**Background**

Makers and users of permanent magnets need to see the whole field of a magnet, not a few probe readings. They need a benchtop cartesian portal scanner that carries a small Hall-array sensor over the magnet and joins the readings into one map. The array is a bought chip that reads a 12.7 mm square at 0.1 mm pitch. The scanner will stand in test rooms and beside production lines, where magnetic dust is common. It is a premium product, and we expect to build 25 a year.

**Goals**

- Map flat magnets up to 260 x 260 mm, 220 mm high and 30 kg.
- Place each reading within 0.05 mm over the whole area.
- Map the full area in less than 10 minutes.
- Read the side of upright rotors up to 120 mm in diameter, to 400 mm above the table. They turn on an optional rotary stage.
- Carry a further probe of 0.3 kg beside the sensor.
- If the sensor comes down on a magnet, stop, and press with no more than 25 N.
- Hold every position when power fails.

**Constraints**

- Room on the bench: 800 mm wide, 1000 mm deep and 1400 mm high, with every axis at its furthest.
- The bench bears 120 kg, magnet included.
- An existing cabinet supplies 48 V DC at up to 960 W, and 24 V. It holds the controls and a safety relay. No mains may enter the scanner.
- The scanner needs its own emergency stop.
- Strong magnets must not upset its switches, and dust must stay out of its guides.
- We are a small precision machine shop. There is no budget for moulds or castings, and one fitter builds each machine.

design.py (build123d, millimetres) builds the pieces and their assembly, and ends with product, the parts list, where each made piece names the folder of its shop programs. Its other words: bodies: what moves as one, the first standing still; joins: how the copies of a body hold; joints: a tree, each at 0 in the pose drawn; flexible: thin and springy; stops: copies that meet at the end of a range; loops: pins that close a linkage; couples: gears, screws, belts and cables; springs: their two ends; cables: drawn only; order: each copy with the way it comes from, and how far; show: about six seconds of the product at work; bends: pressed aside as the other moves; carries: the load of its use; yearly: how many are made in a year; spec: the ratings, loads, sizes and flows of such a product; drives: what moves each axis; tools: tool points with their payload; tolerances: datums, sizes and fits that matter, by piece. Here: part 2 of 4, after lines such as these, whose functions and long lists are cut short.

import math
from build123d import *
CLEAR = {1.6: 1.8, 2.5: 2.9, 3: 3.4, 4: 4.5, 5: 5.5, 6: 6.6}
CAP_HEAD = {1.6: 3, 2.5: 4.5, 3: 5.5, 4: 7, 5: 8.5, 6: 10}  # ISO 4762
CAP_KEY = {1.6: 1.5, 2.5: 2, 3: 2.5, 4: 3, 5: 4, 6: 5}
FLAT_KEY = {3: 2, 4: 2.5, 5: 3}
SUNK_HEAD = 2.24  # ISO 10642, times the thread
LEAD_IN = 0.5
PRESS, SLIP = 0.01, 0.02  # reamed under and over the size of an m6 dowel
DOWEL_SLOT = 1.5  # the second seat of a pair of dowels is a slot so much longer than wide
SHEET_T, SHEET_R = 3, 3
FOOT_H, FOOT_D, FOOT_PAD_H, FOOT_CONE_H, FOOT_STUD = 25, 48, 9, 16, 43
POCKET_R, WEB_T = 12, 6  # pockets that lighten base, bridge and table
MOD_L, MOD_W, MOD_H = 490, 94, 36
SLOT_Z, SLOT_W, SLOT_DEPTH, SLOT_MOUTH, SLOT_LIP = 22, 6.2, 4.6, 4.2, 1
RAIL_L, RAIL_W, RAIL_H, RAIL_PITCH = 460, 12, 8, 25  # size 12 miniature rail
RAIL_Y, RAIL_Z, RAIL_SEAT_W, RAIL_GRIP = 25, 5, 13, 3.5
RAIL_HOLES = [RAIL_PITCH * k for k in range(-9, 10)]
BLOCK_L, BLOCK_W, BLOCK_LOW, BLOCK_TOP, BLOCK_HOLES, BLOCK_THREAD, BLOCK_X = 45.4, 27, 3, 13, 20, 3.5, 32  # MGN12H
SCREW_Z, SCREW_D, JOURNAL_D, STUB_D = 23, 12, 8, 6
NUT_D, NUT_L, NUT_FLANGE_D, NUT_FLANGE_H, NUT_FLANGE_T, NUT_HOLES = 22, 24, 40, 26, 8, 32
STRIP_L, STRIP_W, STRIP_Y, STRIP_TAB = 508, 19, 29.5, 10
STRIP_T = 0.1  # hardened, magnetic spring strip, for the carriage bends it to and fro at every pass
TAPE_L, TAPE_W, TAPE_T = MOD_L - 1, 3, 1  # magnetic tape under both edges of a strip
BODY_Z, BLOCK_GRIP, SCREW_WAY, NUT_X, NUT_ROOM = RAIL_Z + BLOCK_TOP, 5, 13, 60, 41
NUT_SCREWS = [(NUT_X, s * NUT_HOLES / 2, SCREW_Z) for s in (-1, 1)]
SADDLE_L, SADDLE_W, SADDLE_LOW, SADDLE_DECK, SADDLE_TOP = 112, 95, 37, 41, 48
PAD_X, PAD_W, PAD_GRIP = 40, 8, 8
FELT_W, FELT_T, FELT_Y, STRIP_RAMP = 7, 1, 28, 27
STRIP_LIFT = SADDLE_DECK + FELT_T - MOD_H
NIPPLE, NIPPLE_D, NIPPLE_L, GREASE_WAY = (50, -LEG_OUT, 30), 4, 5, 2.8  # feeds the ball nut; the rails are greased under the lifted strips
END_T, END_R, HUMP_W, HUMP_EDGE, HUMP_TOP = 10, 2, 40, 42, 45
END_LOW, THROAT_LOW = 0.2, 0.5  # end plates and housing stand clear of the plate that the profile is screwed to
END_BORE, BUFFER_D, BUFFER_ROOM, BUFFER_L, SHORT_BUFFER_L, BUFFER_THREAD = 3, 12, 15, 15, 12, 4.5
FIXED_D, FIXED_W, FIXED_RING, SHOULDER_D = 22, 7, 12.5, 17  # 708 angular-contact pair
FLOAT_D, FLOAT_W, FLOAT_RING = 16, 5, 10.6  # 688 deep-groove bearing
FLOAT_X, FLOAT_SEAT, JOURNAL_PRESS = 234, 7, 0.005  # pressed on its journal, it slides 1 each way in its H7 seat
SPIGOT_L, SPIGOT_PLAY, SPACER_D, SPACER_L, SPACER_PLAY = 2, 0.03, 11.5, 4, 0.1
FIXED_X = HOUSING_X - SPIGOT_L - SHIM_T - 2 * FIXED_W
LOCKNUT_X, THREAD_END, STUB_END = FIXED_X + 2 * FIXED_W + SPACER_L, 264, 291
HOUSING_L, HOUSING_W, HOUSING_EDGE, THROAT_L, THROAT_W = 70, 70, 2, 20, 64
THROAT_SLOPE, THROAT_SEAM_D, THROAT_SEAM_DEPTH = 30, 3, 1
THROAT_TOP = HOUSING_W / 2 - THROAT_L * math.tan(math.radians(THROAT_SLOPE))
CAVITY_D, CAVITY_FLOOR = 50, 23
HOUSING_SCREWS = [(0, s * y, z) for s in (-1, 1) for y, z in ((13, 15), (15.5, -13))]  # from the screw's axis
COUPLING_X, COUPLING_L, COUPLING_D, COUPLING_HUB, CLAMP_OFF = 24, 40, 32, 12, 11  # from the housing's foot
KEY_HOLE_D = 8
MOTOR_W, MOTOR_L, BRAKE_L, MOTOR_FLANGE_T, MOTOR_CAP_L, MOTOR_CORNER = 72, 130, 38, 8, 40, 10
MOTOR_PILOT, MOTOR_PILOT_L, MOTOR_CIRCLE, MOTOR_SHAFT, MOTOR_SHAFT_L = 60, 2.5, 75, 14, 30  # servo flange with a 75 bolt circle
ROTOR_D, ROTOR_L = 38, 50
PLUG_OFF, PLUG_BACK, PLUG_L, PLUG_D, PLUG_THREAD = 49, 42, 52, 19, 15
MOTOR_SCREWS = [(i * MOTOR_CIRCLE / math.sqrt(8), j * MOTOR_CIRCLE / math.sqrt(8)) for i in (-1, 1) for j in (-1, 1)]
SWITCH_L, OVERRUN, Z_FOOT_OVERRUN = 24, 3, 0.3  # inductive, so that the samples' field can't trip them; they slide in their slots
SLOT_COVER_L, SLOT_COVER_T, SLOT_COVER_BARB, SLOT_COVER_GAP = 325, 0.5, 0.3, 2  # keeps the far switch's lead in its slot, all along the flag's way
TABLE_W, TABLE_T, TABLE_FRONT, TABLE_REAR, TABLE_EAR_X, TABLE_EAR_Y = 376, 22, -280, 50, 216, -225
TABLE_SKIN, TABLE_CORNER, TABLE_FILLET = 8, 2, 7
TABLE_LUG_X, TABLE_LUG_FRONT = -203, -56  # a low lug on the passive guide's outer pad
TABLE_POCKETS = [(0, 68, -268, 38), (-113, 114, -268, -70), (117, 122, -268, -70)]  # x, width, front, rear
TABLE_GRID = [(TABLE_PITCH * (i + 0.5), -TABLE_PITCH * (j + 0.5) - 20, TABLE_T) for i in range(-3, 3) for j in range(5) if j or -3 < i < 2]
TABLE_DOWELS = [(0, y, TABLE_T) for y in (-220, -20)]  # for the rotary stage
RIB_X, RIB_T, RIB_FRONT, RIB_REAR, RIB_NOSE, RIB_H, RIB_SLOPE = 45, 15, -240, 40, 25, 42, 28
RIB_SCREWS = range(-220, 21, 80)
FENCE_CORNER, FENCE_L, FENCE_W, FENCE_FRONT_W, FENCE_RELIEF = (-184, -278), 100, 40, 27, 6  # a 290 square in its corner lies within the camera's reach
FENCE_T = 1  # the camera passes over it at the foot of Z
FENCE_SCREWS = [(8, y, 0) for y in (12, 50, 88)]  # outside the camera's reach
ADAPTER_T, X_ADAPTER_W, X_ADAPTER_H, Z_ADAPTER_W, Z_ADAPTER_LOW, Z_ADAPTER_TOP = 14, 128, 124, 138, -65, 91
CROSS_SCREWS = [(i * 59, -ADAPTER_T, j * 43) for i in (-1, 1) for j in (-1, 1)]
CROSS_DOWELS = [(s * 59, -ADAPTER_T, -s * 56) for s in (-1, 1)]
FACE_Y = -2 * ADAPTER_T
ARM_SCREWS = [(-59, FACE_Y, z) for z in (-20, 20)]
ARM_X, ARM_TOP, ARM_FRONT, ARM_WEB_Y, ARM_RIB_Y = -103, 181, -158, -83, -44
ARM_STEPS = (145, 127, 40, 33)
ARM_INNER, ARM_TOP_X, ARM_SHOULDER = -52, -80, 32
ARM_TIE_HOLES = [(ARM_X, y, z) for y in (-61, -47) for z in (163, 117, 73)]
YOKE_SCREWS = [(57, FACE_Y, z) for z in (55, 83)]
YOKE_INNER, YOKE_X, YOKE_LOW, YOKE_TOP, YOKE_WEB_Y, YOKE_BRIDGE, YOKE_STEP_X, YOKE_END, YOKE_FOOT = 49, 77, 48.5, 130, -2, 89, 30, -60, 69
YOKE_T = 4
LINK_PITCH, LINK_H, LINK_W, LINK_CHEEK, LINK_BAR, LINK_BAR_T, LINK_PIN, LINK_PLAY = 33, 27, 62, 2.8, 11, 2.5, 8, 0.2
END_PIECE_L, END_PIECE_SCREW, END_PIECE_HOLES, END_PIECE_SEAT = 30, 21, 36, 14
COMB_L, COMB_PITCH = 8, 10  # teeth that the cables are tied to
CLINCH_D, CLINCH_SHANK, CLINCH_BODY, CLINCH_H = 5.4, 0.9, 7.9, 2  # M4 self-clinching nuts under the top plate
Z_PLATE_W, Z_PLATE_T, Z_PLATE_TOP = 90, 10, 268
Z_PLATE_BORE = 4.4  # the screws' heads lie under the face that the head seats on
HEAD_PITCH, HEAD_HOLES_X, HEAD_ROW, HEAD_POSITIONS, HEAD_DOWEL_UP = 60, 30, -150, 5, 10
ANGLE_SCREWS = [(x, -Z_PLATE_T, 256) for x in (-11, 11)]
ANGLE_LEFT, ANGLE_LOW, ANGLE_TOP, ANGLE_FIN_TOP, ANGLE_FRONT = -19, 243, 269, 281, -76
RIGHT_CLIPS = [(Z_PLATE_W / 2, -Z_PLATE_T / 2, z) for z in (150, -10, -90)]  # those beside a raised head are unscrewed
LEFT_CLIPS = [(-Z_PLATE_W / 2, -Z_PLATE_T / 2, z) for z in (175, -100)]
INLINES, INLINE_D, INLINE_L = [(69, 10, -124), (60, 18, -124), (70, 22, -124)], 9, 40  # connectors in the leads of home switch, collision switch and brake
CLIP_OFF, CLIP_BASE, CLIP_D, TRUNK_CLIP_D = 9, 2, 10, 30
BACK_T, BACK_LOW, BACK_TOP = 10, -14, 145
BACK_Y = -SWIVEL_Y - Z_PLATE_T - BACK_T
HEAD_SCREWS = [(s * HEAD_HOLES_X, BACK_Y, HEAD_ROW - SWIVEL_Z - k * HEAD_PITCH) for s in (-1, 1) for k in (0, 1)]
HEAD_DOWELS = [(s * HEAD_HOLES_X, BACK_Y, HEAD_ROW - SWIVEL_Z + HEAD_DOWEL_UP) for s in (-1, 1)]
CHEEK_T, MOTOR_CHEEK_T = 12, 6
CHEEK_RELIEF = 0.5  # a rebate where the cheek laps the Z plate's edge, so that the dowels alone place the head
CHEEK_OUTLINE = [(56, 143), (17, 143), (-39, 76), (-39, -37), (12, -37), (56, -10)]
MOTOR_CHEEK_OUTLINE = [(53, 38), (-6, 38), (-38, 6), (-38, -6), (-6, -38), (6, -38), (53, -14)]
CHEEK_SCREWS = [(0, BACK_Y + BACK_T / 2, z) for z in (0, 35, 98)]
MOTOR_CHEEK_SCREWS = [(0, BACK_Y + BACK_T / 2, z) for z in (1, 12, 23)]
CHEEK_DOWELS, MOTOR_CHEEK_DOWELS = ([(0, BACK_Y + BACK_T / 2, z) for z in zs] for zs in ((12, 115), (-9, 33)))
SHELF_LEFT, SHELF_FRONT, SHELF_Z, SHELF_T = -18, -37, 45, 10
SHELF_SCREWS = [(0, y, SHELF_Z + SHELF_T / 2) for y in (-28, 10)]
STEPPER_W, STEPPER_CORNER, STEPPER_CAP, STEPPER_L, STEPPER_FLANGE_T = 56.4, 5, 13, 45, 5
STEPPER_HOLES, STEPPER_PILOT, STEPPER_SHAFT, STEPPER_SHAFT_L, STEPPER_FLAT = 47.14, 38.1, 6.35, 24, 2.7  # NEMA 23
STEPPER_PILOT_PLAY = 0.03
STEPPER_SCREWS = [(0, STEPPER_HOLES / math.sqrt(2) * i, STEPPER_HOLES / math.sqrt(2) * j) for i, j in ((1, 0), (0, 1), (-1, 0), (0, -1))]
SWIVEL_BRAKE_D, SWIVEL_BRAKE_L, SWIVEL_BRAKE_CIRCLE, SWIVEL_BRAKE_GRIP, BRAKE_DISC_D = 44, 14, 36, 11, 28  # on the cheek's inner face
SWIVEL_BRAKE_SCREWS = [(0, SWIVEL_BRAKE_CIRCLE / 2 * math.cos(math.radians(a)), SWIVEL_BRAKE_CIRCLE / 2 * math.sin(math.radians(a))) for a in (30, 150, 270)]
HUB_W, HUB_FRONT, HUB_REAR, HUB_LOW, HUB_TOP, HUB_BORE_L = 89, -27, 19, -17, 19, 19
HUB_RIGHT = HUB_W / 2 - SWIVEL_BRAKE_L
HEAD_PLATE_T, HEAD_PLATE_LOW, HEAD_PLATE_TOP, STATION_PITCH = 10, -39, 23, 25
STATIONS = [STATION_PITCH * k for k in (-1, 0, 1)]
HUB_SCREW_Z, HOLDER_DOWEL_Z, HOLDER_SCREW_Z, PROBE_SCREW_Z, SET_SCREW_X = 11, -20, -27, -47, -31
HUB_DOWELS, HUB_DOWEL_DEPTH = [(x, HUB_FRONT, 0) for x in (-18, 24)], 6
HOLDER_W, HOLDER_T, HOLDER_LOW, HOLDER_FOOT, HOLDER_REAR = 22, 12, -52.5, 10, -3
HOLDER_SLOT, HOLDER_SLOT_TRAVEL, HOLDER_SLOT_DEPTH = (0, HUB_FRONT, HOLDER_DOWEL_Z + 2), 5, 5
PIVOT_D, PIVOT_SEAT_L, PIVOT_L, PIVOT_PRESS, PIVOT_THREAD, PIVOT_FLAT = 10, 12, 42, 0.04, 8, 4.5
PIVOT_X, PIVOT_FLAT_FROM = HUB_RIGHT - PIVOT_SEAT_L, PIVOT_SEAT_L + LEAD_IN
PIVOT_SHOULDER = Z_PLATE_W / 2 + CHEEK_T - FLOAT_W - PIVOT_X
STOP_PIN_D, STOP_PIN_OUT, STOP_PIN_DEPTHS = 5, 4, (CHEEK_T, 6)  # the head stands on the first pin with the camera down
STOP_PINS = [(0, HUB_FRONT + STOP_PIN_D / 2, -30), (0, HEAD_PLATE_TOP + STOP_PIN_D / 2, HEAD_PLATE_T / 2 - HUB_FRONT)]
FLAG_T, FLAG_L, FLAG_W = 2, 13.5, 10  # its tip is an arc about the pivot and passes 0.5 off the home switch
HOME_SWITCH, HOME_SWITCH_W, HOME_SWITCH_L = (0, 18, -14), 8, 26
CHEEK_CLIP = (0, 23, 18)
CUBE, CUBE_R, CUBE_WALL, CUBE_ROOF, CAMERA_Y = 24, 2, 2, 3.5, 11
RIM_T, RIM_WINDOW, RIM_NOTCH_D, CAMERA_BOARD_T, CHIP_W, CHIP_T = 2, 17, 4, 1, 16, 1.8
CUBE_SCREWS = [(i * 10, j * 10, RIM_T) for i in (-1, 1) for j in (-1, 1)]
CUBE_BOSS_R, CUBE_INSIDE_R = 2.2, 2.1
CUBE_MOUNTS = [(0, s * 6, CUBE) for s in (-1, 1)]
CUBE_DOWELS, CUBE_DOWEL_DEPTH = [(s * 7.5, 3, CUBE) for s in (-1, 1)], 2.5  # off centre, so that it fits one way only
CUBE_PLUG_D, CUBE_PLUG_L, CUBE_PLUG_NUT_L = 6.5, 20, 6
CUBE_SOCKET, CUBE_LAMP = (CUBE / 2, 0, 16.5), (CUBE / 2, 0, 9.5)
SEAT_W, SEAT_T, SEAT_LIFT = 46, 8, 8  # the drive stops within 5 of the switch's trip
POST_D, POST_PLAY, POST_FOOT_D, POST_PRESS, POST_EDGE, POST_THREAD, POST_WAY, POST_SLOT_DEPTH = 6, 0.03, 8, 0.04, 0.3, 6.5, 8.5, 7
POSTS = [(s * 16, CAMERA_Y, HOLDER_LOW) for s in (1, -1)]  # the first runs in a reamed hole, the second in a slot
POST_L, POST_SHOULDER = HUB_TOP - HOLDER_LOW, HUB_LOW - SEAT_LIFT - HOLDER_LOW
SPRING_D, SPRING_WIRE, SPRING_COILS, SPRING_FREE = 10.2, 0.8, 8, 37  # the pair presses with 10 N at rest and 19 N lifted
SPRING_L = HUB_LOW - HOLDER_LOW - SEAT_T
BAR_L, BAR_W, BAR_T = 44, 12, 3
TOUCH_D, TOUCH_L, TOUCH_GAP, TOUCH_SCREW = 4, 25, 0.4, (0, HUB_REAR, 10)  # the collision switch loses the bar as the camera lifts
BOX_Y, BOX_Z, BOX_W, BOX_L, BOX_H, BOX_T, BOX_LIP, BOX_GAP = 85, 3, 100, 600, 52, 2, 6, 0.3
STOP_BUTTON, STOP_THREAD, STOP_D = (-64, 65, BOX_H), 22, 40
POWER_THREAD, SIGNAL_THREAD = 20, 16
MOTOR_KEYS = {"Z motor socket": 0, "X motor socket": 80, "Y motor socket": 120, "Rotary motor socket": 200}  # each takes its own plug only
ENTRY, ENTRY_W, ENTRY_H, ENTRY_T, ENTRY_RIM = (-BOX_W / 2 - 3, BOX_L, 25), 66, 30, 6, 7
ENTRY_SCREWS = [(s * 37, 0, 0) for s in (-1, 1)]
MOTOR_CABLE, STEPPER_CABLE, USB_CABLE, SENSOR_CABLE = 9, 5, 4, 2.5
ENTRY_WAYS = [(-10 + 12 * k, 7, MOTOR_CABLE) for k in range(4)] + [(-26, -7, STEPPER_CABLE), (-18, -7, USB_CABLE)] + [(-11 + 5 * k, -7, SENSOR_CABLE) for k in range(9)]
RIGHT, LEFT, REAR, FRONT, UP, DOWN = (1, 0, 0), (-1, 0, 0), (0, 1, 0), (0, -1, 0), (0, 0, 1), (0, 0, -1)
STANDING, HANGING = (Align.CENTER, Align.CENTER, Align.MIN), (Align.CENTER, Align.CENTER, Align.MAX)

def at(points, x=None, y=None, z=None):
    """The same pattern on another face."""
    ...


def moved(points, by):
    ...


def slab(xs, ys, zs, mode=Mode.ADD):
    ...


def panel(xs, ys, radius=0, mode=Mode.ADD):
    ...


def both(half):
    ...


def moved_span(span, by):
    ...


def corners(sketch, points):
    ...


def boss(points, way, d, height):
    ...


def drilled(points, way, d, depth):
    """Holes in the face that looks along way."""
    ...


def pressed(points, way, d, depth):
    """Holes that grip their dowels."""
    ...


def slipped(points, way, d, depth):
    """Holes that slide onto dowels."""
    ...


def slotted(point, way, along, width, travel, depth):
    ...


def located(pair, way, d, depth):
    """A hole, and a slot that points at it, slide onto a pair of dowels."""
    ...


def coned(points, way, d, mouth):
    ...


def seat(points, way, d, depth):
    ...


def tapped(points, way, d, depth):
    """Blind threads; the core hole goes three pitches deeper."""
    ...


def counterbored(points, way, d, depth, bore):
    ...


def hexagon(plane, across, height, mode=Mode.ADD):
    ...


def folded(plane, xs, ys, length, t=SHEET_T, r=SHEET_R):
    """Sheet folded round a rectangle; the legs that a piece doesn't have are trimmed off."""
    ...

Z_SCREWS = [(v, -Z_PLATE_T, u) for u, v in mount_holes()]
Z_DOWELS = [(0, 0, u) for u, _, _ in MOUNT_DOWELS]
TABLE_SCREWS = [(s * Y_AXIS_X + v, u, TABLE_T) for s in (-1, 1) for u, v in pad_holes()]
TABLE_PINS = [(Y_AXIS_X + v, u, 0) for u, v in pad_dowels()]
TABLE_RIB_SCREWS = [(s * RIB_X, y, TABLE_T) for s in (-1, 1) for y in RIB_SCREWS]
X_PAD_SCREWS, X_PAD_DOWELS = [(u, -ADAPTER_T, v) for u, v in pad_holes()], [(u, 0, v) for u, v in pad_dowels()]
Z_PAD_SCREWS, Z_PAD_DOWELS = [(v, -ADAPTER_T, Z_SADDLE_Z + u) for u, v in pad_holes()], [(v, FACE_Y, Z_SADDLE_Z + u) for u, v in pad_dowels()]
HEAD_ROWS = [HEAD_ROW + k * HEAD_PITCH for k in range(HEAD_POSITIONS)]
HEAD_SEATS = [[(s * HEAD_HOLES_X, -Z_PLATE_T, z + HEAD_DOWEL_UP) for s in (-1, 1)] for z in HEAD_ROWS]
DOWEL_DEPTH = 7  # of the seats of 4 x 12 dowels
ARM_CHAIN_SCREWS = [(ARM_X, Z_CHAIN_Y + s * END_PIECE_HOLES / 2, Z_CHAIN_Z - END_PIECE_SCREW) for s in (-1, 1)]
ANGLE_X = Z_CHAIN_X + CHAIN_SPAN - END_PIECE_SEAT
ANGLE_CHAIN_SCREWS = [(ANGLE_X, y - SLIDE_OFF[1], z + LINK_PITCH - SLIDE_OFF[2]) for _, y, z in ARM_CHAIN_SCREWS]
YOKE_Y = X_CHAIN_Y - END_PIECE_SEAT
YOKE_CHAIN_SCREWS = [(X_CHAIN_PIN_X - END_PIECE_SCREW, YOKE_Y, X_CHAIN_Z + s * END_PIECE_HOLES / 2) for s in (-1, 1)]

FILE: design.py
def make_coupling_housing():
    """Its spigot centres it and, through a shim, clamps the outer rings of the fixed bearings."""
    with BuildPart() as housing:
        with BuildSketch(Plane.YZ.offset(THROAT_L)) as square:
            Rectangle(HOUSING_W, HOUSING_W)
            chamfer(square.vertices(), HOUSING_EDGE)
        extrude(amount=HOUSING_L - THROAT_L)
        with BuildSketch(Plane.YZ):
            panel(both(THROAT_W / 2), (THROAT_LOW - SCREW_Z, HOUSING_W / 2))
        extrude(amount=THROAT_L)
        with BuildSketch(Plane.XZ):
            Polygon((0, THROAT_TOP), (THROAT_L, HOUSING_W / 2), (0, HOUSING_W / 2), align=None)
        extrude(amount=THROAT_W / 2, both=True, mode=Mode.SUBTRACT)
        with Locations(Pos(0, 0, THROAT_TOP) * Rot(0, 90 - THROAT_SLOPE, 0) * Pos(THROAT_SEAM_DEPTH - THROAT_SEAM_D / 2, 0, 0)):
            Cylinder(THROAT_SEAM_D / 2, HOUSING_L, mode=Mode.SUBTRACT)
        boss([(0, 0, 0)], LEFT, FIXED_D - SPIGOT_PLAY, SPIGOT_L)
        chamfer(housing.edges().group_by(Axis.X)[0], 0.3)
        drilled([(HOUSING_L, 0, 0)], RIGHT, SHOULDER_D, HOUSING_L + SPIGOT_L)
        drilled([(HOUSING_L, 0, 0)], RIGHT, CAVITY_D, HOUSING_L - CAVITY_FLOOR)
        seat([(HOUSING_L, 0, 0)], RIGHT, MOTOR_PILOT, MOTOR_PILOT_L + 0.5)
        drilled(HOUSING_SCREWS, LEFT, CLEAR[4], CAVITY_FLOOR)
        tapped([(HOUSING_L, *p) for p in MOTOR_SCREWS], RIGHT, 5, 10)
        drilled([(x, y, HOUSING_W / 2) for x, y in clamp_screws()], UP, KEY_HOLE_D, HOUSING_W / 2)
    return housing.part


def clamp_screws():
    return [(COUPLING_X + COUPLING_HUB / 2, -CLAMP_OFF), (COUPLING_X + COUPLING_L - COUPLING_HUB / 2, CLAMP_OFF)]


def make_bearing_spacer():
    with BuildPart() as spacer:
        with BuildSketch():
            Circle(SPACER_D / 2)
            Circle((JOURNAL_D + SPACER_PLAY) / 2, mode=Mode.SUBTRACT)
        extrude(amount=SPACER_L)
    return spacer.part


# ================================================================ table
def make_table():
    half = TABLE_W / 2
    ear, lug = (half, TABLE_EAR_Y), (-half, TABLE_LUG_FRONT)
    outer = [(-half, TABLE_FRONT), (half, TABLE_FRONT), (TABLE_EAR_X, TABLE_EAR_Y), (TABLE_EAR_X, TABLE_REAR), (TABLE_LUG_X, TABLE_REAR), (TABLE_LUG_X, TABLE_LUG_FRONT)]
    with BuildPart() as table:
        with BuildSketch() as outline:
            Polygon(*outer[:2], ear, *outer[2:], lug, align=None)
            fillet(corners(outline, outer), TABLE_CORNER)
            fillet(corners(outline, [ear, lug]), TABLE_FILLET)
        extrude(amount=TABLE_T)
        slab((TABLE_LUG_X, -half), (TABLE_FRONT, TABLE_REAR), (PAD_GRIP, TABLE_T), Mode.SUBTRACT)
        with BuildSketch():
            for x, width, *ys in TABLE_POCKETS:
                panel(moved_span(both(width / 2), x), ys, POCKET_R)
        extrude(amount=TABLE_T - TABLE_SKIN, mode=Mode.SUBTRACT)
        counterbored(TABLE_SCREWS, UP, 4, TABLE_T, TABLE_T - PAD_GRIP)
        counterbored(TABLE_RIB_SCREWS, UP, 5, TABLE_T, TABLE_T - PAD_GRIP)
        located(TABLE_PINS, DOWN, 4, DOWEL_DEPTH)
        slipped(TABLE_DOWELS, UP, 6, TABLE_SKIN)
        drilled([p for p in TABLE_GRID if p[1] < -80 or abs(p[0]) < RIB_X], UP, 5, TABLE_SKIN)
        tapped(moved(FENCE_SCREWS, (*FENCE_CORNER, TABLE_T)), UP, 4, 8.5)
    return table.part


def make_table_rib():
    with BuildPart() as rib:
        with BuildSketch(Plane.YZ):
            Polygon((RIB_FRONT, 0), (RIB_FRONT, -RIB_NOSE), (RIB_FRONT + RIB_SLOPE, -RIB_H), (RIB_REAR - RIB_SLOPE, -RIB_H), (RIB_REAR, -RIB_NOSE), (RIB_REAR, 0), align=None)
        extrude(amount=RIB_T / 2, both=True)
        tapped([(0, y, 0) for y in RIB_SCREWS], UP, 5, 10)
    return rib.part


def make_positioning_frame():
    with BuildPart() as fence:
        with BuildSketch():
            panel((0, FENCE_L), (0, FENCE_L), 2)
            panel((FENCE_W, 2 * FENCE_L), (FENCE_FRONT_W, 2 * FENCE_L), mode=Mode.SUBTRACT)
            with Locations((FENCE_W, FENCE_FRONT_W)):
                Circle(FENCE_RELIEF / 2, mode=Mode.SUBTRACT)
        extrude(amount=FENCE_T)
        drilled(FENCE_SCREWS, DOWN, CLEAR[4], FENCE_T)
    return fence.part


# ================================================================ X carriage
def make_x_adapter():
    with BuildPart() as plate:
        slab(both(X_ADAPTER_W / 2), (-ADAPTER_T, 0), both(X_ADAPTER_H / 2))
        counterbored(X_PAD_SCREWS, FRONT, 4, ADAPTER_T, ADAPTER_T - PAD_GRIP)
        located(X_PAD_DOWELS, REAR, 4, DOWEL_DEPTH)
        drilled(CROSS_SCREWS, FRONT, 5, ADAPTER_T)
        pressed(CROSS_DOWELS, FRONT, 4, DOWEL_DEPTH)
    return plate.part


def make_z_adapter():
    with BuildPart() as plate:
        slab(both(Z_ADAPTER_W / 2), (FACE_Y, -ADAPTER_T), (Z_ADAPTER_LOW, Z_ADAPTER_TOP))
        counterbored(Z_PAD_SCREWS, REAR, 4, ADAPTER_T, ADAPTER_T - PAD_GRIP)
        located(Z_PAD_DOWELS, FRONT, 4, DOWEL_DEPTH)
        counterbored(at(CROSS_SCREWS, y=FACE_Y), FRONT, 5, ADAPTER_T, ADAPTER_T - PAD_GRIP)
        slipped(CROSS_DOWELS[:1], REAR, 4, ADAPTER_T)
        located(CROSS_DOWELS, REAR, 4, DOWEL_DEPTH)
        tapped(ARM_SCREWS + YOKE_SCREWS, FRONT, 4, 8.5)
    return plate.part


def make_z_chain_bracket():
    tip, root, web, rib = ARM_STEPS
    with BuildPart() as arm:
        folded(Plane.XY.offset(Z_ADAPTER_LOW), (ARM_X, 0), (2 * ARM_FRONT, FACE_Y), ARM_TOP - Z_ADAPTER_LOW)
        with BuildSketch(Plane.YZ):
            Polygon((0, Z_ADAPTER_LOW), (0, ARM_TOP), (ARM_FRONT, ARM_TOP), (ARM_FRONT, tip), (ARM_WEB_Y, root), (ARM_WEB_Y, web), (ARM_RIB_Y, rib), (ARM_RIB_Y, Z_ADAPTER_LOW), align=None)
        extrude(amount=-ARM_X, dir=LEFT, mode=Mode.INTERSECT)
        with BuildSketch(Plane.XZ):
            Polygon((ARM_X, Z_ADAPTER_LOW), (ARM_INNER, Z_ADAPTER_LOW), (ARM_INNER, ARM_SHOULDER), (-Z_ADAPTER_W / 2, ARM_SHOULDER + 10), (ARM_TOP_X, ARM_TOP), (ARM_X, ARM_TOP), align=None)
        extrude(amount=-ARM_FRONT, dir=FRONT, mode=Mode.INTERSECT)
        drilled(ARM_SCREWS, REAR, CLEAR[4], SHEET_T)
        drilled(ARM_CHAIN_SCREWS, LEFT, CLEAR[4], SHEET_T)
        drilled(ARM_TIE_HOLES, LEFT, 3.5, SHEET_T)
    return arm.part


def make_x_chain_bracket():
    with BuildPart() as yoke:
        folded(Plane.XY.offset(YOKE_LOW), (2 * YOKE_END, YOKE_X), (FACE_Y - YOKE_T, YOKE_Y), YOKE_TOP - YOKE_LOW, YOKE_T, YOKE_T)
        slab((3 * YOKE_END, YOKE_INNER), (2 * FACE_Y, 0), (YOKE_LOW, YOKE_TOP), Mode.SUBTRACT)
        slab((3 * YOKE_END, YOKE_END), (0, YOKE_Y), (YOKE_LOW, YOKE_TOP), Mode.SUBTRACT)
        slab((YOKE_STEP_X, YOKE_X), (YOKE_WEB_Y, YOKE_Y), (YOKE_LOW, YOKE_BRIDGE), Mode.SUBTRACT)
        slab((YOKE_END, YOKE_STEP_X), (0, YOKE_Y), (YOKE_LOW, YOKE_FOOT), Mode.SUBTRACT)
        drilled(YOKE_SCREWS + YOKE_CHAIN_SCREWS, REAR, CLEAR[4], YOKE_T)
    return yoke.part


# ================================================================ Z slide and head
def make_z_plate():
    with BuildPart() as plate:
        slab(both(Z_PLATE_W / 2), (-Z_PLATE_T, 0), (-MOD_L / 2 - END_T, Z_PLATE_TOP))
        counterbored(Z_SCREWS, FRONT, 4, Z_PLATE_T, Z_PLATE_BORE)
        pressed(Z_DOWELS, REAR, 5, 6.5)
        drilled([(s * HEAD_HOLES_X, 0, z) for s in (-1, 1) for z in (HEAD_ROW - HEAD_PITCH, *HEAD_ROWS, HEAD_ROWS[-1] + HEAD_PITCH)], REAR, 5, Z_PLATE_T)
        for pair in HEAD_SEATS:
            located(pair, FRONT, 4, DOWEL_DEPTH)
        drilled(ANGLE_SCREWS, FRONT, 4, Z_PLATE_T)
        tapped(RIGHT_CLIPS, RIGHT, 3, 7)
        tapped(LEFT_CLIPS, LEFT, 3, 7)
    return plate.part


def make_chain_angle():
    with BuildPart() as angle:
        folded(Plane.XY.offset(ANGLE_LOW), (3 * ANGLE_LEFT, ANGLE_X), (2 * ANGLE_FRONT, -Z_PLATE_T), ANGLE_FIN_TOP - ANGLE_LOW)
        slab((ANGLE_LEFT, ANGLE_X), (ANGLE_FRONT, 0), (ANGLE_LOW, ANGLE_FIN_TOP), Mode.INTERSECT)
        slab((ANGLE_LEFT, ANGLE_X), (-Z_PLATE_T - 3 * SHEET_T, 0), (ANGLE_TOP, ANGLE_FIN_TOP), Mode.SUBTRACT)
        drilled(ANGLE_SCREWS, REAR, CLEAR[4], SHEET_T)
        drilled(ANGLE_CHAIN_SCREWS, RIGHT, CLEAR[4], SHEET_T)
    return angle.part


def make_head_back_plate():
    half = Z_PLATE_W / 2
    with BuildPart() as plate:
        slab(both(half), (BACK_Y, BACK_Y + BACK_T), (BACK_LOW, BACK_TOP))
        counterbored(HEAD_SCREWS, FRONT, 5, BACK_T, 5)
        pressed(HEAD_DOWELS, FRONT, 4, BACK_T)
        tapped(at(CHEEK_SCREWS, x=half), RIGHT, 4, 9.5)
        tapped(at(MOTOR_CHEEK_SCREWS, x=-half), LEFT, 4, 11.5)
        pressed(at(CHEEK_DOWELS, x=half), RIGHT, 4, DOWEL_DEPTH)
        pressed(at(MOTOR_CHEEK_DOWELS, x=-half), LEFT, 4, DOWEL_DEPTH)
    return plate.part


def make_head_cheek():
    with BuildPart() as cheek:
        with BuildSketch(Plane.YZ) as outline:
            Polygon(*CHEEK_OUTLINE, align=None)
            fillet(outline.vertices(), 2)
        extrude(amount=CHEEK_T)
        slab((0, CHEEK_RELIEF), (BACK_Y + BACK_T - CHEEK_RELIEF, BACK_Y + 2 * BACK_T), both(BACK_TOP), Mode.SUBTRACT)
        seat([(CHEEK_T, 0, 0)], RIGHT, FLOAT_D, CHEEK_T)
        located(CHEEK_DOWELS, LEFT, 4, DOWEL_DEPTH)
        tapped(SWIVEL_BRAKE_SCREWS, LEFT, 3, 6.5)
        for pin, depth in zip(STOP_PINS, STOP_PIN_DEPTHS):
            pressed([pin], LEFT, STOP_PIN_D, depth)
        counterbored(at(CHEEK_SCREWS + SHELF_SCREWS, x=CHEEK_T), RIGHT, 4, CHEEK_T, 4)
        drilled(at([HOME_SWITCH, CHEEK_CLIP], x=CHEEK_T), RIGHT, 3, CHEEK_T)
    return cheek.part


def make_motor_cheek():
    with BuildPart() as cheek:
        with BuildSketch(Plane.YZ) as outline:
            Polygon(*MOTOR_CHEEK_OUTLINE, align=None)
            fillet(outline.vertices(), 2)
        extrude(amount=MOTOR_CHEEK_T)
        seat([(0, 0, 0)], LEFT, STEPPER_PILOT + STEPPER_PILOT_PLAY, MOTOR_CHEEK_T)
        drilled(STEPPER_SCREWS, LEFT, 4, MOTOR_CHEEK_T)
        drilled(MOTOR_CHEEK_SCREWS, LEFT, CLEAR[4], MOTOR_CHEEK_T)
        located(MOTOR_CHEEK_DOWELS, LEFT, 4, MOTOR_CHEEK_T)
    return cheek.part


def make_head_shelf():
    with BuildPart() as shelf:
        slab((SHELF_LEFT, Z_PLATE_W / 2), (SHELF_FRONT, BACK_Y - 0.5), (SHELF_Z, SHELF_Z + SHELF_T))
        tapped(at(SHELF_SCREWS, x=Z_PLATE_W / 2), RIGHT, 4, 9.5)
    return shelf.part


def make_swivel_hub():
    with BuildPart() as hub:
        slab((-HUB_W / 2, HUB_RIGHT), (HUB_FRONT, HUB_REAR), (HUB_LOW, HUB_TOP))
        seat([(-HUB_W / 2, 0, 0)], LEFT, STEPPER_SHAFT + SLIP, HUB_BORE_L)
        seat([(HUB_RIGHT, 0, 0)], RIGHT, PIVOT_D, PIVOT_SEAT_L)
        tapped([(x, HUB_FRONT, HUB_SCREW_Z) for x in STATIONS], FRONT, 4, 9.5)
        pressed(HUB_DOWELS, FRONT, 3, HUB_DOWEL_DEPTH)
        drilled([(SET_SCREW_X, HUB_FRONT, 0)], FRONT, 4, -HUB_FRONT)
        drilled([(SET_SCREW_X, HUB_FRONT, 0)], FRONT, CLEAR[5], 15)
        guide, fork = at(POSTS, z=HUB_LOW)
        seat([guide], DOWN, POST_D, HUB_TOP - HUB_LOW)
        slotted(fork, DOWN, RIGHT, POST_D, DOWEL_SLOT, POST_SLOT_DEPTH)
        drilled(at([fork], z=HUB_TOP), UP, POST_WAY, HUB_TOP - HUB_LOW - POST_SLOT_DEPTH)
        drilled([(0, CAMERA_Y, HUB_TOP)], UP, TOUCH_D + 0.1, HUB_TOP - HUB_LOW)
        drilled([TOUCH_SCREW], REAR, 3, HUB_REAR - CAMERA_Y)
    return hub.part


def make_head_plate():
    front = HUB_FRONT - HEAD_PLATE_T
    with BuildPart() as plate:
        slab(both(HUB_W / 2), (front, HUB_FRONT), (HEAD_PLATE_LOW, HEAD_PLATE_TOP))
        counterbored([(x, front, z) for x in STATIONS for z in (HUB_SCREW_Z, HOLDER_SCREW_Z)], FRONT, 4, HEAD_PLATE_T, 6)
        located(HUB_DOWELS, REAR, 3, HUB_DOWEL_DEPTH)
        drilled(HUB_DOWELS, REAR, 2.4, HEAD_PLATE_T)
        pressed([(x, front, HOLDER_DOWEL_Z) for x in STATIONS], FRONT, 3, HEAD_PLATE_T)
        drilled([(SET_SCREW_X, front, 0)], FRONT, 7, HEAD_PLATE_T)
    return plate.part


def make_probe_holder():
    """Its top butts on the hub, which keeps it square, and a dowel sets it sideways; the lower screw takes a probe's bracket."""
    with BuildPart() as holder:
        slab(both(HOLDER_W / 2), (HUB_FRONT, HUB_FRONT + HOLDER_T), (HOLDER_LOW, HUB_LOW))
        slab(both(HOLDER_W / 2), (HUB_FRONT, HOLDER_REAR), (HOLDER_LOW, HOLDER_LOW + HOLDER_FOOT))
        drilled([(0, HUB_FRONT, HOLDER_SCREW_Z)], FRONT, 4, HOLDER_T)
        tapped([(0, HUB_FRONT, PROBE_SCREW_Z)], FRONT, 4, 9.5)
        slotted(HOLDER_SLOT, FRONT, UP, 3 + SLIP, HOLDER_SLOT_TRAVEL, HOLDER_SLOT_DEPTH)
    return holder.part


def make_pivot_pin():
    with BuildPart() as pin:
        boss([(0, 0, 0)], UP, PIVOT_D + PIVOT_PRESS, PIVOT_SHOULDER)
        boss([(0, 0, 0)], UP, JOURNAL_D + JOURNAL_PRESS, PIVOT_L)
        chamfer(pin.edges().group_by(Axis.Z)[0] + pin.edges().group_by(Axis.Z)[-1], LEAD_IN)
        tapped([(0, 0, PIVOT_L)], UP, 4, PIVOT_THREAD)
        slab(both(PIVOT_D), (PIVOT_FLAT, PIVOT_D), (PIVOT_FLAT_FROM, PIVOT_L), Mode.SUBTRACT)
    return pin.part


def make_home_flag():
    with BuildPart() as flag:
        with BuildSketch() as outline:
            panel((-FLAG_W / 2, 2 * FLAG_L), both(FLAG_W / 2))
            Circle(FLAG_L, mode=Mode.INTERSECT)
            fillet(outline.vertices().group_by(Axis.Y)[0] + outline.vertices().group_by(Axis.Y)[-1], 2)
            Circle(CLEAR[4] / 2, mode=Mode.SUBTRACT)
        extrude(amount=FLAG_T)
    return flag.part


# ================================================================ sprung camera seat
def make_camera_adapter():
    """From the middle of the camera's sensing face."""
    top = CUBE + SEAT_T
    with BuildPart() as adapter:
        with BuildSketch(Plane.XY.offset(CUBE)):
            RectangleRounded(SEAT_W, CUBE, CUBE_R)
        extrude(amount=SEAT_T)
        seat(at(POSTS, y=0, z=top), UP, POST_FOOT_D, SEAT_T)
        counterbored(at(CUBE_MOUNTS, z=top), UP, 2.5, SEAT_T, CUBE_ROOF)
        pressed(CUBE_DOWELS, DOWN, 3, SEAT_T)
    return adapter.part


def make_seat_post():
    """Its shoulder meets the hub at the end of the lift."""
    with BuildPart() as post:
        boss([(0, 0, 0)], UP, POST_FOOT_D + POST_PRESS, POST_SHOULDER)
        boss([(0, 0, 0)], UP, POST_D - POST_PLAY, POST_L)
        chamfer(post.edges().group_by(Axis.Z)[0] + post.edges().group_by(Axis.Z)[-1], POST_EDGE)
        tapped([(0, 0, POST_L)], UP, 3, POST_THREAD)
    return post.part


def make_seat_spring():
    return make_ring(SPRING_D - 2 * SPRING_WIRE, SPRING_D, SPRING_L)


def make_seat_bar():
    """The springs draw it down on the hub, which sets the camera's height and level."""
    with BuildPart() as bar:
        with BuildSketch():
            RectangleRounded(BAR_L, BAR_W, 2)
        extrude(amount=BAR_T)
        drilled(at(POSTS, y=0, z=0), DOWN, CLEAR[3], BAR_T)
    return bar.part

# ================================================================ camera
def make_camera_case():
    rim = RIM_T + CAMERA_BOARD_T
    with BuildPart() as case:
        with BuildSketch(Plane.XY.offset(rim)):
            RectangleRounded(CUBE, CUBE, CUBE_R)
        extrude(amount=CUBE - rim)
        with BuildSketch(Plane.XY.offset(rim)) as room:
            Rectangle(CUBE - 2 * CUBE_WALL, CUBE - 2 * CUBE_WALL)
            with Locations(*at(CUBE_SCREWS, z=0)):
                Circle(CUBE_BOSS_R, mode=Mode.SUBTRACT)
            fillet(room.vertices(), CUBE_INSIDE_R)
        extrude(amount=CUBE - rim - CUBE_ROOF, mode=Mode.SUBTRACT)
        tapped(at(CUBE_SCREWS, z=rim), DOWN, 1.6, 3.6)
        drilled(CUBE_MOUNTS, UP, 2.5, CUBE_ROOF)
        located(CUBE_DOWELS, UP, 3, CUBE_DOWEL_DEPTH)
        drilled([CUBE_SOCKET], RIGHT, 5, CUBE_WALL)
        drilled([CUBE_LAMP], RIGHT, 3.1, CUBE_WALL)
    return case.part


def make_sensor_rim():
    with BuildPart() as rim:
        with BuildSketch():
            Rectangle(CUBE, CUBE)
            RectangleRounded(RIM_WINDOW, RIM_WINDOW, CUBE_R, mode=Mode.SUBTRACT)
            with Locations(*[(x * 1.2, y * 1.2) for x, y, _ in CUBE_SCREWS]):
                RectangleRounded(2 * RIM_NOTCH_D, 2 * RIM_NOTCH_D, RIM_NOTCH_D / 2, mode=Mode.SUBTRACT)
        extrude(amount=RIM_T)
    return rim.part


def make_camera_board():
    with BuildPart() as board:
        with BuildSketch():
            RectangleRounded(CUBE, CUBE, CUBE_R)
        extrude(amount=CAMERA_BOARD_T)
        drilled(at(CUBE_SCREWS, z=0), DOWN, CLEAR[1.6], CAMERA_BOARD_T)
    return board.part


# ================================================================ bought parts
def make_screw(kind, d, length):
    with BuildPart() as screw:
        boss([(0, 0, 0)], DOWN, d, length)
        chamfer(screw.edges().group_by(Axis.Z)[0], min(0.12 * d, 0.6))
        if kind == "Cap":
            boss([(0, 0, 0)], UP, CAP_HEAD[d], d)
            chamfer(screw.edges().group_by(Axis.Z)[-1], 0.08 * d)
            hexagon(Plane.XY.offset(d), CAP_KEY[d], -0.55 * d, Mode.SUBTRACT)
        elif kind == "Button":
            with BuildSketch(Plane.XZ):
                with BuildLine():
                    Polyline((0.39 * d, 0.55 * d), (0, 0.55 * d), (0, 0), (0.95 * d, 0), (0.95 * d, 0.08 * d))
                    RadiusArc((0.95 * d, 0.08 * d), (0.39 * d, 0.55 * d), -d)
                make_face()
            revolve(axis=Axis.Z)
            hexagon(Plane.XY.offset(0.55 * d), FLAT_KEY[d], -0.35 * d, Mode.SUBTRACT)
        elif kind == "Countersunk":
            Cone(d / 2, SUNK_HEAD * d / 2, (SUNK_HEAD - 1) * d / 2, align=HANGING)
            hexagon(Plane.XY, FLAT_KEY[d], -0.4 * d, Mode.SUBTRACT)
        else:
            hexagon(Plane.XY, d / 2, -0.4 * d, Mode.SUBTRACT)
    return screw.part


def make_dowel(d, length):
    with BuildPart() as pin:
        boss([(0, 0, 0)], UP, d, length)
        chamfer(pin.edges().filter_by(GeomType.CIRCLE), 0.1 * d)
    return pin.part


def make_ring(bore, outside, width):
    with BuildPart() as ring:
        boss([(0, 0, 0)], UP, outside, width)
        drilled([(0, 0, 0)], DOWN, bore, width)
    return ring.part


def make_nut(thread, across, height):
    with BuildPart() as nut:
        hexagon(Plane.XY, across, height)
        drilled([(0, 0, 0)], DOWN, thread, height)
    return nut.part


def make_clinch_nut():
    with BuildPart() as nut:
        boss([(0, 0, 0)], UP, CLINCH_BODY, CLINCH_H)
        boss([(0, 0, 0)], DOWN, CLINCH_D, CLINCH_SHANK)
        drilled([(0, 0, CLINCH_H)], UP, 4, CLINCH_H + CLINCH_SHANK)
    return nut.part


def make_foot():
    with BuildPart() as foot:
        with BuildSketch(Plane.XZ) as half:
            Polygon((0, 0), (FOOT_D / 2, 0), (FOOT_D / 2, FOOT_PAD_H), (9, FOOT_CONE_H - 2), (9, FOOT_CONE_H), (5, FOOT_CONE_H), (5, FOOT_STUD), (0, FOOT_STUD), align=None)
            fillet(corners(half, [(FOOT_D / 2, 0), (FOOT_D / 2, FOOT_PAD_H)]), 2)
        revolve(axis=Axis.Z)
    return foot.part


def rail_section(play):
    with BuildSketch() as section:
        panel(both(RAIL_W / 2 + play), (0, RAIL_H + play))
        with Locations(*[(s * (RAIL_W / 2 + play), RAIL_H - 2.5) for s in (-1, 1)]):
            Rectangle(2, 2 - 2 * play, mode=Mode.SUBTRACT)
    return Plane.YZ * section.sketch


def make_guide_rail():
    with BuildPart() as rail:
        extrude(rail_section(0), amount=RAIL_L / 2, both=True)
        counterbored([(x, 0, RAIL_H) for x in RAIL_HOLES], UP, 3, RAIL_H, RAIL_H - RAIL_GRIP)
    return rail.part


BLOCK_THREADS = [(i * BLOCK_HOLES / 2, j * BLOCK_HOLES / 2, BLOCK_TOP) for i in (-1, 1) for j in (-1, 1)]


def make_guide_block():
    with BuildPart() as block:
        slab(both(BLOCK_L / 2), both(BLOCK_W / 2 - 0.3), (BLOCK_LOW, BLOCK_TOP - 0.3))
        slab(both(BLOCK_L / 2 - 6.5), both(BLOCK_W / 2), (BLOCK_LOW, BLOCK_TOP))
        extrude(rail_section(0.03), amount=BLOCK_L, both=True, mode=Mode.SUBTRACT)
        drilled(BLOCK_THREADS, UP, 3, BLOCK_THREAD)
    return block.part


def make_ball_screw():
    with BuildPart() as screw:
        boss([(0, 0, -FLOAT_X)], UP, SCREW_D, FLOAT_X + FIXED_X)
        boss([(0, 0, -FLOAT_X)], DOWN, JOURNAL_D + JOURNAL_PRESS, FLOAT_W + 1)
        boss([(0, 0, 0)], UP, JOURNAL_D, THREAD_END)
        boss([(0, 0, 0)], UP, STUB_D, STUB_END)
        chamfer(screw.edges().group_by(Axis.Z)[0] + screw.edges().group_by(Axis.Z)[-1], LEAD_IN)
    return screw.part


def make_ball_nut():
    with BuildPart() as nut:
        with BuildSketch():
            Circle(NUT_FLANGE_D / 2)
            Rectangle(NUT_FLANGE_H, NUT_FLANGE_D, mode=Mode.INTERSECT)
        extrude(amount=NUT_FLANGE_T)
        boss([(0, 0, 0)], DOWN, NUT_D - 0.02, NUT_L)
        drilled([(0, 0, NUT_FLANGE_T)], UP, SCREW_D + 0.06, NUT_FLANGE_T + NUT_L)
        drilled([(0, y, 0) for _, y, _ in NUT_SCREWS], DOWN, CLEAR[4], NUT_FLANGE_T)
        drilled([(SCREW_Z - NIPPLE[2], -NUT_D / 2, NIPPLE[0] - NUT_X)], FRONT, GREASE_WAY, NUT_D / 2)
    return nut.part


def make_sealing_strip(travelled):
    """Lifted over the carriage, where that stands."""
    half, length = SADDLE_L / 2, STRIP_L / 2
    with BuildPart() as strip:
        with BuildSketch(Plane.XZ):
            with BuildLine():
                for z in (0, STRIP_T):
                    for s in (-1, 1):
                        foot, crest = (travelled + s * (half + STRIP_RAMP), z), (travelled + s * half, z + STRIP_LIFT)
                        middle = (travelled + s * (half + STRIP_RAMP / 2), z + STRIP_LIFT / 2)
                        Line((s * length, z), foot)
                        TangentArc(foot, middle, tangent=(-s, 0))
                        TangentArc(crest, middle, tangent=(s, 0))
                    Line((travelled - half, z + STRIP_LIFT), (travelled + half, z + STRIP_LIFT))
                for s in (-1, 1):
                    Line((s * length, 0), (s * length, STRIP_T))
            make_face()
        extrude(amount=STRIP_W / 2, both=True)
        with BuildSketch():
            RectangleRounded(TAPE_L, STRIP_W, 1)
            RectangleRounded(STRIP_L, STRIP_TAB, 1)
        extrude(amount=2 * STRIP_LIFT, mode=Mode.INTERSECT)
        drilled([(s * (MOD_L + END_T) / 2, 0, 0) for s in (-1, 1)], DOWN, CLEAR[3], STRIP_T)
    return strip.part


def make_tape(length, width, thickness):
    with BuildPart() as tape:
        slab(both(length / 2), both(width / 2), (0, thickness))
    return tape.part


def make_grease_nipple():
    with BuildPart() as nipple:
        boss([(0, 0, 0)], DOWN, NIPPLE_D, NIPPLE_L)
        chamfer(nipple.edges().group_by(Axis.Z)[0], 0.3)
        drilled([(0, 0, 0)], UP, 1.2, NIPPLE_L)
        coned([(0, 0, 0)], UP, 1.2, NIPPLE_D - 0.8)
    return nipple.part


def make_buffer(length):
    with BuildPart() as buffer:
        boss([(0, 0, 0)], UP, BUFFER_D, length)
        fillet(buffer.edges().group_by(Axis.Z)[-1], 1)
        drilled([(0, 0, 0)], DOWN, 3, BUFFER_THREAD)
    return buffer.part


def make_coupling():
    """Two slit clamp hubs on a stainless bellows."""
    with BuildPart() as coupling:
        boss([(0, 0, 0), (0, 0, COUPLING_L - COUPLING_HUB)], UP, COUPLING_D, COUPLING_HUB)
        boss([(0, 0, 0)], UP, COUPLING_D - 9, COUPLING_L)
        boss([(0, 0, COUPLING_HUB + 1.5 + 3.75 * k) for k in range(4)], UP, COUPLING_D - 2, 1.75)
        drilled([(0, 0, 0)], DOWN, STUB_D, COUPLING_HUB)
        drilled([(0, 0, COUPLING_L)], UP, MOTOR_SHAFT, COUPLING_HUB)
        drilled([(0, 0, COUPLING_HUB)], DOWN, MOTOR_SHAFT + 4, COUPLING_L - 2 * COUPLING_HUB)
        for x, y in clamp_screws():
            z = x - COUPLING_X
            slab(both(0.5), (0, 2 * y), moved_span(both(COUPLING_HUB / 2), z), Mode.SUBTRACT)
            drilled([(-COUPLING_D / 2, y, z)], LEFT, 6, 11)
    return coupling.part


def make_servomotor(length):
    half, cap = MOTOR_W / 2, length - MOTOR_CAP_L
    with BuildPart() as motor:
        with BuildSketch() as flange:
            Rectangle(MOTOR_W, MOTOR_W)
            chamfer(flange.vertices(), 3)
        extrude(amount=MOTOR_FLANGE_T)
        for start, height, width in ((0, cap, MOTOR_W), (cap, MOTOR_CAP_L, MOTOR_W - 1)):
            with BuildSketch(Plane.XY.offset(start)) as shell:
                Rectangle(width, width)
                chamfer(shell.vertices(), MOTOR_CORNER)
            extrude(amount=height)
        chamfer(motor.edges().group_by(Axis.Z)[-1], 2)
        boss([(0, 0, 0)], DOWN, MOTOR_PILOT - 0.02, MOTOR_PILOT_L)
        with BuildSketch(Plane.YZ):
            Polygon((half - 2, cap - 2), (half + 7, cap), (half + 7, cap + 28), (half - 2, cap + 30), align=None)
        extrude(amount=13, both=True)
        boss([(0, half, cap + 17)], REAR, PLUG_D + 1, PLUG_OFF - half + 12)
        boss([(0, PLUG_OFF, length - PLUG_BACK)], UP, PLUG_D - 1, 18)
        boss([(0, PLUG_OFF, length - PLUG_BACK)], DOWN, PLUG_THREAD, 8)
        drilled([(*p, 0) for p in MOTOR_SCREWS], DOWN, CLEAR[5], MOTOR_FLANGE_T)
        with BuildSketch(Plane.XY.offset(MOTOR_FLANGE_T)):
            with PolarLocations(MOTOR_CIRCLE / 2 + MOTOR_CORNER, 4, 45):
                SlotCenterToCenter(2 * MOTOR_CORNER, 9.5)
        extrude(amount=length, mode=Mode.SUBTRACT)
        drilled([(0, 0, -MOTOR_PILOT_L)], DOWN, MOTOR_SHAFT + 0.06, ROTOR_L + 35)
        drilled([(0, 0, 19.95)], DOWN, ROTOR_D + 1, ROTOR_L + 0.1)
    return motor.part


def make_servo_rotor():
    with BuildPart() as rotor:
        boss([(0, 0, -MOTOR_SHAFT_L)], UP, MOTOR_SHAFT, MOTOR_SHAFT_L + ROTOR_L + 30)
        boss([(0, 0, 20)], UP, ROTOR_D, ROTOR_L)
        chamfer(rotor.edges().group_by(Axis.Z)[0], LEAD_IN)
    return rotor.part


def make_plug(d, length, thread, deep, cable):
    with BuildPart() as plug:
        boss([(0, 0, 0)], UP, d, 0.65 * length)
        chamfer(plug.edges().filter_by(GeomType.CIRCLE), 0.04 * d)
        boss([(0, 0, 0)], UP, (d + cable) / 2, length)
        boss([(0, 0, 0.85 * length)], UP, d, 0.08 * length)
        drilled([(0, 0, 0)], DOWN, thread, deep)
    return plug.part


def make_limit_switch():
    with BuildPart() as switch:
        slab(both(SWITCH_L / 2), both(SLOT_W / 2 - 0.45), (-SLOT_DEPTH + 0.1, -SLOT_LIP))
        slab(both(SWITCH_L / 2), both(SLOT_MOUTH / 2 - 0.1), (-SLOT_LIP, -0.1))
        drilled([(-SWITCH_L / 4, 0, 0)], UP, 2.5, SLOT_DEPTH)
    return switch.part


def make_slot_cover():
    """It stands over the lead on the slot's floor, with its barbs behind the lips."""
    half = SLOT_MOUTH / 2
    with BuildPart() as cover:
        with BuildSketch(Plane.YZ):
            panel(both(half), (-SLOT_DEPTH, 0))
            with Locations((0, -SLOT_LIP)):
                Trapezoid(SLOT_MOUTH + 2 * SLOT_COVER_BARB, SLOT_LIP, 70, rotation=180, align=(Align.CENTER, Align.MIN))
            panel(both(half - SLOT_COVER_T), (-SLOT_DEPTH, -SLOT_COVER_T), mode=Mode.SUBTRACT)
        extrude(amount=SLOT_COVER_L)
    return cover.part


def link_cheeks(x, outer, toward, reach):
    """A pair of chain cheeks round the pin at x: outer ones have the eyes, inner ones the pins."""
    face = LINK_W / 2 - (0 if outer else LINK_CHEEK + LINK_PLAY)
    with BuildSketch() as cheek:
        with Locations((x, 0)):
            Circle(LINK_H / 2)
        panel((x, x + toward * reach), both(LINK_H / 2))
        if outer:
            with Locations((x, 0)):
                Circle(LINK_PIN / 2 + LINK_PLAY / 2, mode=Mode.SUBTRACT)
    for s in (-1, 1):
        extrude(Pos(0, 0, s * face) * cheek.sketch, amount=LINK_CHEEK, dir=(0, 0, -s))
        if not outer:
            boss([(x, 0, s * face)], (0, 0, s), LINK_PIN, LINK_CHEEK - 0.4)


def make_chain_link():
    inner = LINK_W / 2 - 2 * LINK_CHEEK - LINK_PLAY
    with BuildPart() as link:
        link_cheeks(0, True, 1, LINK_PITCH - 9)
        link_cheeks(LINK_PITCH, False, -1, LINK_PITCH - 9)
        for s in (-1, 1):
            slab(moved_span(both(2.5), LINK_PITCH / 2), both(LINK_H / 2), (s * inner, s * LINK_W / 2))
            slab(moved_span(both(LINK_BAR / 2), LINK_PITCH / 2), (s * (LINK_H / 2 - LINK_BAR_T), s * LINK_H / 2), both(inner))
            drilled([(0, 0, s * (LINK_W / 2 - LINK_CHEEK))], (0, 0, s), LINK_H + 2 * LINK_PLAY, LINK_CHEEK + LINK_PLAY)
            drilled([(LINK_PITCH, 0, s * LINK_W / 2)], (0, 0, s), LINK_H + 2 * LINK_PLAY, LINK_CHEEK + LINK_PLAY)
            boss([(LINK_PITCH, 0, s * (inner + LINK_CHEEK))], (0, 0, s), LINK_PIN, LINK_CHEEK - 0.4)
    return link.part


END_PIECE_NUTS = [(END_PIECE_SCREW, -END_PIECE_SEAT, s * END_PIECE_HOLES / 2) for s in (-1, 1)]


def make_chain_end(eyes):
    with BuildPart() as end:
        link_cheeks(0, eyes, 1, END_PIECE_L)
        slab((LINK_H / 2 + 1, END_PIECE_L), (0, LINK_H), both(LINK_W), Mode.SUBTRACT)
        slab((LINK_H / 2 + 3, END_PIECE_L), (-END_PIECE_SEAT, 6 - END_PIECE_SEAT), both(LINK_W / 2))
        for k in range(-2, 3):
            slab((END_PIECE_L, END_PIECE_L + COMB_L), (3 - END_PIECE_SEAT, 6 - END_PIECE_SEAT), moved_span(both(2.5), k * COMB_PITCH))
        drilled(END_PIECE_NUTS, FRONT, 4, 6)
    return end.part


def stepper_section():
    with BuildSketch() as section:
        Rectangle(STEPPER_W, STEPPER_W)
        chamfer(section.vertices(), STEPPER_CORNER - 2)
    return section.sketch


STEPPER_CORNERS = [(i * STEPPER_HOLES / 2, j * STEPPER_HOLES / 2, 0) for i in (-1, 1) for j in (-1, 1)]
STEPPER_PLUG = (0, STEPPER_W / 2, STEPPER_L - 16)


def make_stepper_flange():
    with BuildPart() as flange:
        extrude(stepper_section(), amount=STEPPER_CAP)
        boss([(0, 0, 0)], DOWN, STEPPER_PILOT, 1.6)
        drilled(STEPPER_CORNERS, DOWN, CLEAR[4], STEPPER_FLANGE_T)
        drilled(at(STEPPER_CORNERS, z=STEPPER_FLANGE_T), DOWN, 10, STEPPER_CAP)
        drilled([(0, 0, STEPPER_CAP)], UP, STEPPER_SHAFT + 0.06, STEPPER_L)
    return flange.part


def make_stepper_stator():
    with BuildPart() as stator:
        extrude(Pos(0, 0, STEPPER_CAP) * stepper_section(), amount=STEPPER_L - STEPPER_CAP)
        drilled(STEPPER_CORNERS, DOWN, 10, STEPPER_L)
        drilled([(0, 0, STEPPER_CAP)], DOWN, STEPPER_SHAFT + 0.06, 28)
        drilled([(0, 0, STEPPER_CAP)], DOWN, 31, 22.1)
        slab(both(8), (STEPPER_W / 2 - 5, STEPPER_W), moved_span(both(4), STEPPER_PLUG[2]), Mode.SUBTRACT)
    return stator.part


def make_stepper_rotor():
    with BuildPart() as rotor:
        boss([(0, 0, -STEPPER_SHAFT_L)], UP, STEPPER_SHAFT, STEPPER_SHAFT_L + STEPPER_L - 6)
        boss([(0, 0, STEPPER_CAP + 0.05)], UP, 30, 22)
        slab(both(5), (STEPPER_FLAT, 5), (-STEPPER_SHAFT_L, -8), Mode.SUBTRACT)
    return rotor.part


def make_stepper_plug():
    with BuildPart() as plug:
        slab(both(8 + PRESS), (-5, 9), both(4 + PRESS))
        slab(both(9), (0, 2), both(5))
    return plug.part


def make_swivel_brake_stator():
    """From the cheek's inner face."""
    with BuildPart() as stator:
        boss([(0, 0, 0)], LEFT, SWIVEL_BRAKE_D, SWIVEL_BRAKE_L)
        chamfer(stator.edges().group_by(Axis.X)[0], LEAD_IN)
        drilled([(0, 0, 0)], RIGHT, FLOAT_D, SWIVEL_BRAKE_L)
        drilled([(-1.9, 0, 0)], RIGHT, BRAKE_DISC_D + 0.4, 3.2)
        counterbored(at(SWIVEL_BRAKE_SCREWS, x=-SWIVEL_BRAKE_L), LEFT, 3, SWIVEL_BRAKE_L, SWIVEL_BRAKE_L - SWIVEL_BRAKE_GRIP)
    return stator.part


def make_swivel_brake_rotor():
    with BuildPart() as rotor:
        boss([(-1, 0, 0)], LEFT, FLOAT_D - 0.1, SWIVEL_BRAKE_L - 3)
        boss([(-2, 0, 0)], LEFT, BRAKE_DISC_D, 3)
        with BuildSketch(Plane.YZ):
            Circle((PIVOT_D + 2 * PIVOT_PRESS) / 2)
            panel((PIVOT_FLAT + SLIP, PIVOT_D), both(PIVOT_D), mode=Mode.SUBTRACT)
        extrude(amount=-SWIVEL_BRAKE_L, mode=Mode.SUBTRACT)
    return rotor.part


def make_collision_switch():
    with BuildPart() as switch:
        boss([(0, 0, 0)], DOWN, TOUCH_D, TOUCH_L)
        chamfer(switch.edges().filter_by(GeomType.CIRCLE), 0.3)
    return switch.part


def make_home_switch():
    with BuildPart() as switch:
        slab(both(HOME_SWITCH_W / 2), (-6, HOME_SWITCH_L - 6), (0, HOME_SWITCH_W))
        drilled([(0, 0, 0)], DOWN, CLEAR[3], HOME_SWITCH_W)
    return switch.part


def make_cable_clip(d):
    with BuildPart() as clip:
        slab((-4, CLIP_OFF + 2), both(4), (0, CLIP_BASE))
        boss([(CLIP_OFF - 2, 0, CLIP_BASE + d / 2)], RIGHT, d + 2.4, 4)
        drilled([(CLIP_OFF - 2, 0, CLIP_BASE + d / 2 + 0.1)], LEFT, d, 4)
        drilled([(0, 0, 0)], DOWN, CLEAR[3], CLIP_BASE)
    return clip.part


def make_inline_connector():
    with BuildPart() as connector:
        boss([(0, 0, 0)], UP, INLINE_D - 3, INLINE_L)
        boss([(0, 0, 6), (0, 0, INLINE_L / 2 + 0.5)], UP, INLINE_D, INLINE_L / 2 - 6.5)
        drilled([(0, 0, 0)], DOWN, SENSOR_CABLE, INLINE_L)
    return connector.part


def make_panel_socket(thread, collar, height, shank, mouth, pins, key=0):
    with BuildPart() as socket:
        boss([(0, 0, 0)], UP, collar, height / 4)
        boss([(0, 0, 0)], UP, mouth + (collar - thread) / 2 + 2, height)
        boss([(0, 0, 0)], DOWN, thread, shank)
        drilled([(0, 0, height)], UP, mouth, height * 0.7)
        with Locations((0, 0, height * 0.3)):
            with PolarLocations(mouth * 0.3, pins):
                Cylinder(0.5, height / 2, align=STANDING)
            with PolarLocations(mouth / 2, 1, key):
                Box(2, 1.5, height * 0.7, align=STANDING)
    return socket.part


def make_motor_socket(name):
    return make_panel_socket(POWER_THREAD, 26, 18, 12, 16, 9, MOTOR_KEYS[name])


def make_stop_button():
    with BuildPart() as button:
        boss([(0, 0, 12)], UP, STOP_D, 13)
        fillet(button.edges().group_by(Axis.Z)[-1], 6)
        boss([(0, 0, 0)], UP, STOP_THREAD + 6, 12)
        boss([(0, 0, 0)], DOWN, STOP_THREAD, 12)
        slab(both(8), both(6), (-30, -12))
    return button.part


def make_cable_entry():
    with BuildPart() as entry:
        with BuildSketch(Plane.XZ):
            RectangleRounded(ENTRY_W + 2 * ENTRY_RIM + 2, ENTRY_H + ENTRY_RIM, 3)
        extrude(amount=-ENTRY_T)
        with BuildSketch(Plane.XZ):
            RectangleRounded(ENTRY_W, ENTRY_H, 3)
        extrude(amount=BOX_T)
        drilled(ENTRY_SCREWS, FRONT, CLEAR[3], ENTRY_T)
        for x, z, d in ENTRY_WAYS:
            drilled([(x, ENTRY_T, z)], REAR, d + 0.2, ENTRY_T + BOX_T)
    return entry.part


def make_box_post():
    with BuildPart() as post:
        hexagon(Plane.XY, 7, BOX_H - 2 * BOX_T)
        drilled([(0, 0, 0)], DOWN, 4, 10)
        drilled([(0, 0, BOX_H - 2 * BOX_T)], UP, 4, 10)
    return post.part


def make_hall_array():
    with BuildPart() as chip:
        with BuildSketch():
            RectangleRounded(CHIP_W, CHIP_W, CUBE_R)
        extrude(amount=-CHIP_T)
    return chip.part


def make_camera_socket():
    with BuildPart() as socket:
        hexagon(Plane.XY, 6, 1.5)
        boss([(0, 0, -CUBE_WALL - 1)], UP, 5, CUBE_WALL + 6.5)
    return socket.part


def make_camera_plug_nut():
    with BuildPart() as nut:
        boss([(0, 0, 0)], UP, CUBE_PLUG_D, CUBE_PLUG_NUT_L)
        drilled([(0, 0, 0)], DOWN, 5, 4.5)
        with PolarLocations(CUBE_PLUG_D / 2, 16):
            Cylinder(0.25, CUBE_PLUG_NUT_L, align=STANDING, mode=Mode.SUBTRACT)
    return nut.part


def make_camera_plug():
    with BuildPart() as plug:
        boss([(0, 0, CUBE_PLUG_NUT_L)], UP, CUBE_PLUG_D, (CUBE_PLUG_L - CUBE_PLUG_NUT_L) / 2)
        chamfer(plug.edges().filter_by(GeomType.CIRCLE), 0.3)
        boss([(0, 0, CUBE_PLUG_NUT_L)], UP, USB_CABLE + 1.2, CUBE_PLUG_L - CUBE_PLUG_NUT_L)
    return plug.part


def make_lamp():
    with BuildPart() as lamp:
        boss([(0, 0, 0)], UP, 3, 5.2)
        fillet(lamp.edges().group_by(Axis.Z)[-1], 1.4)
        boss([(0, 0, 0)], UP, 3.8, 1)
        slab(both(1.5), both(0.25), (-4, 0))
    return lamp.part
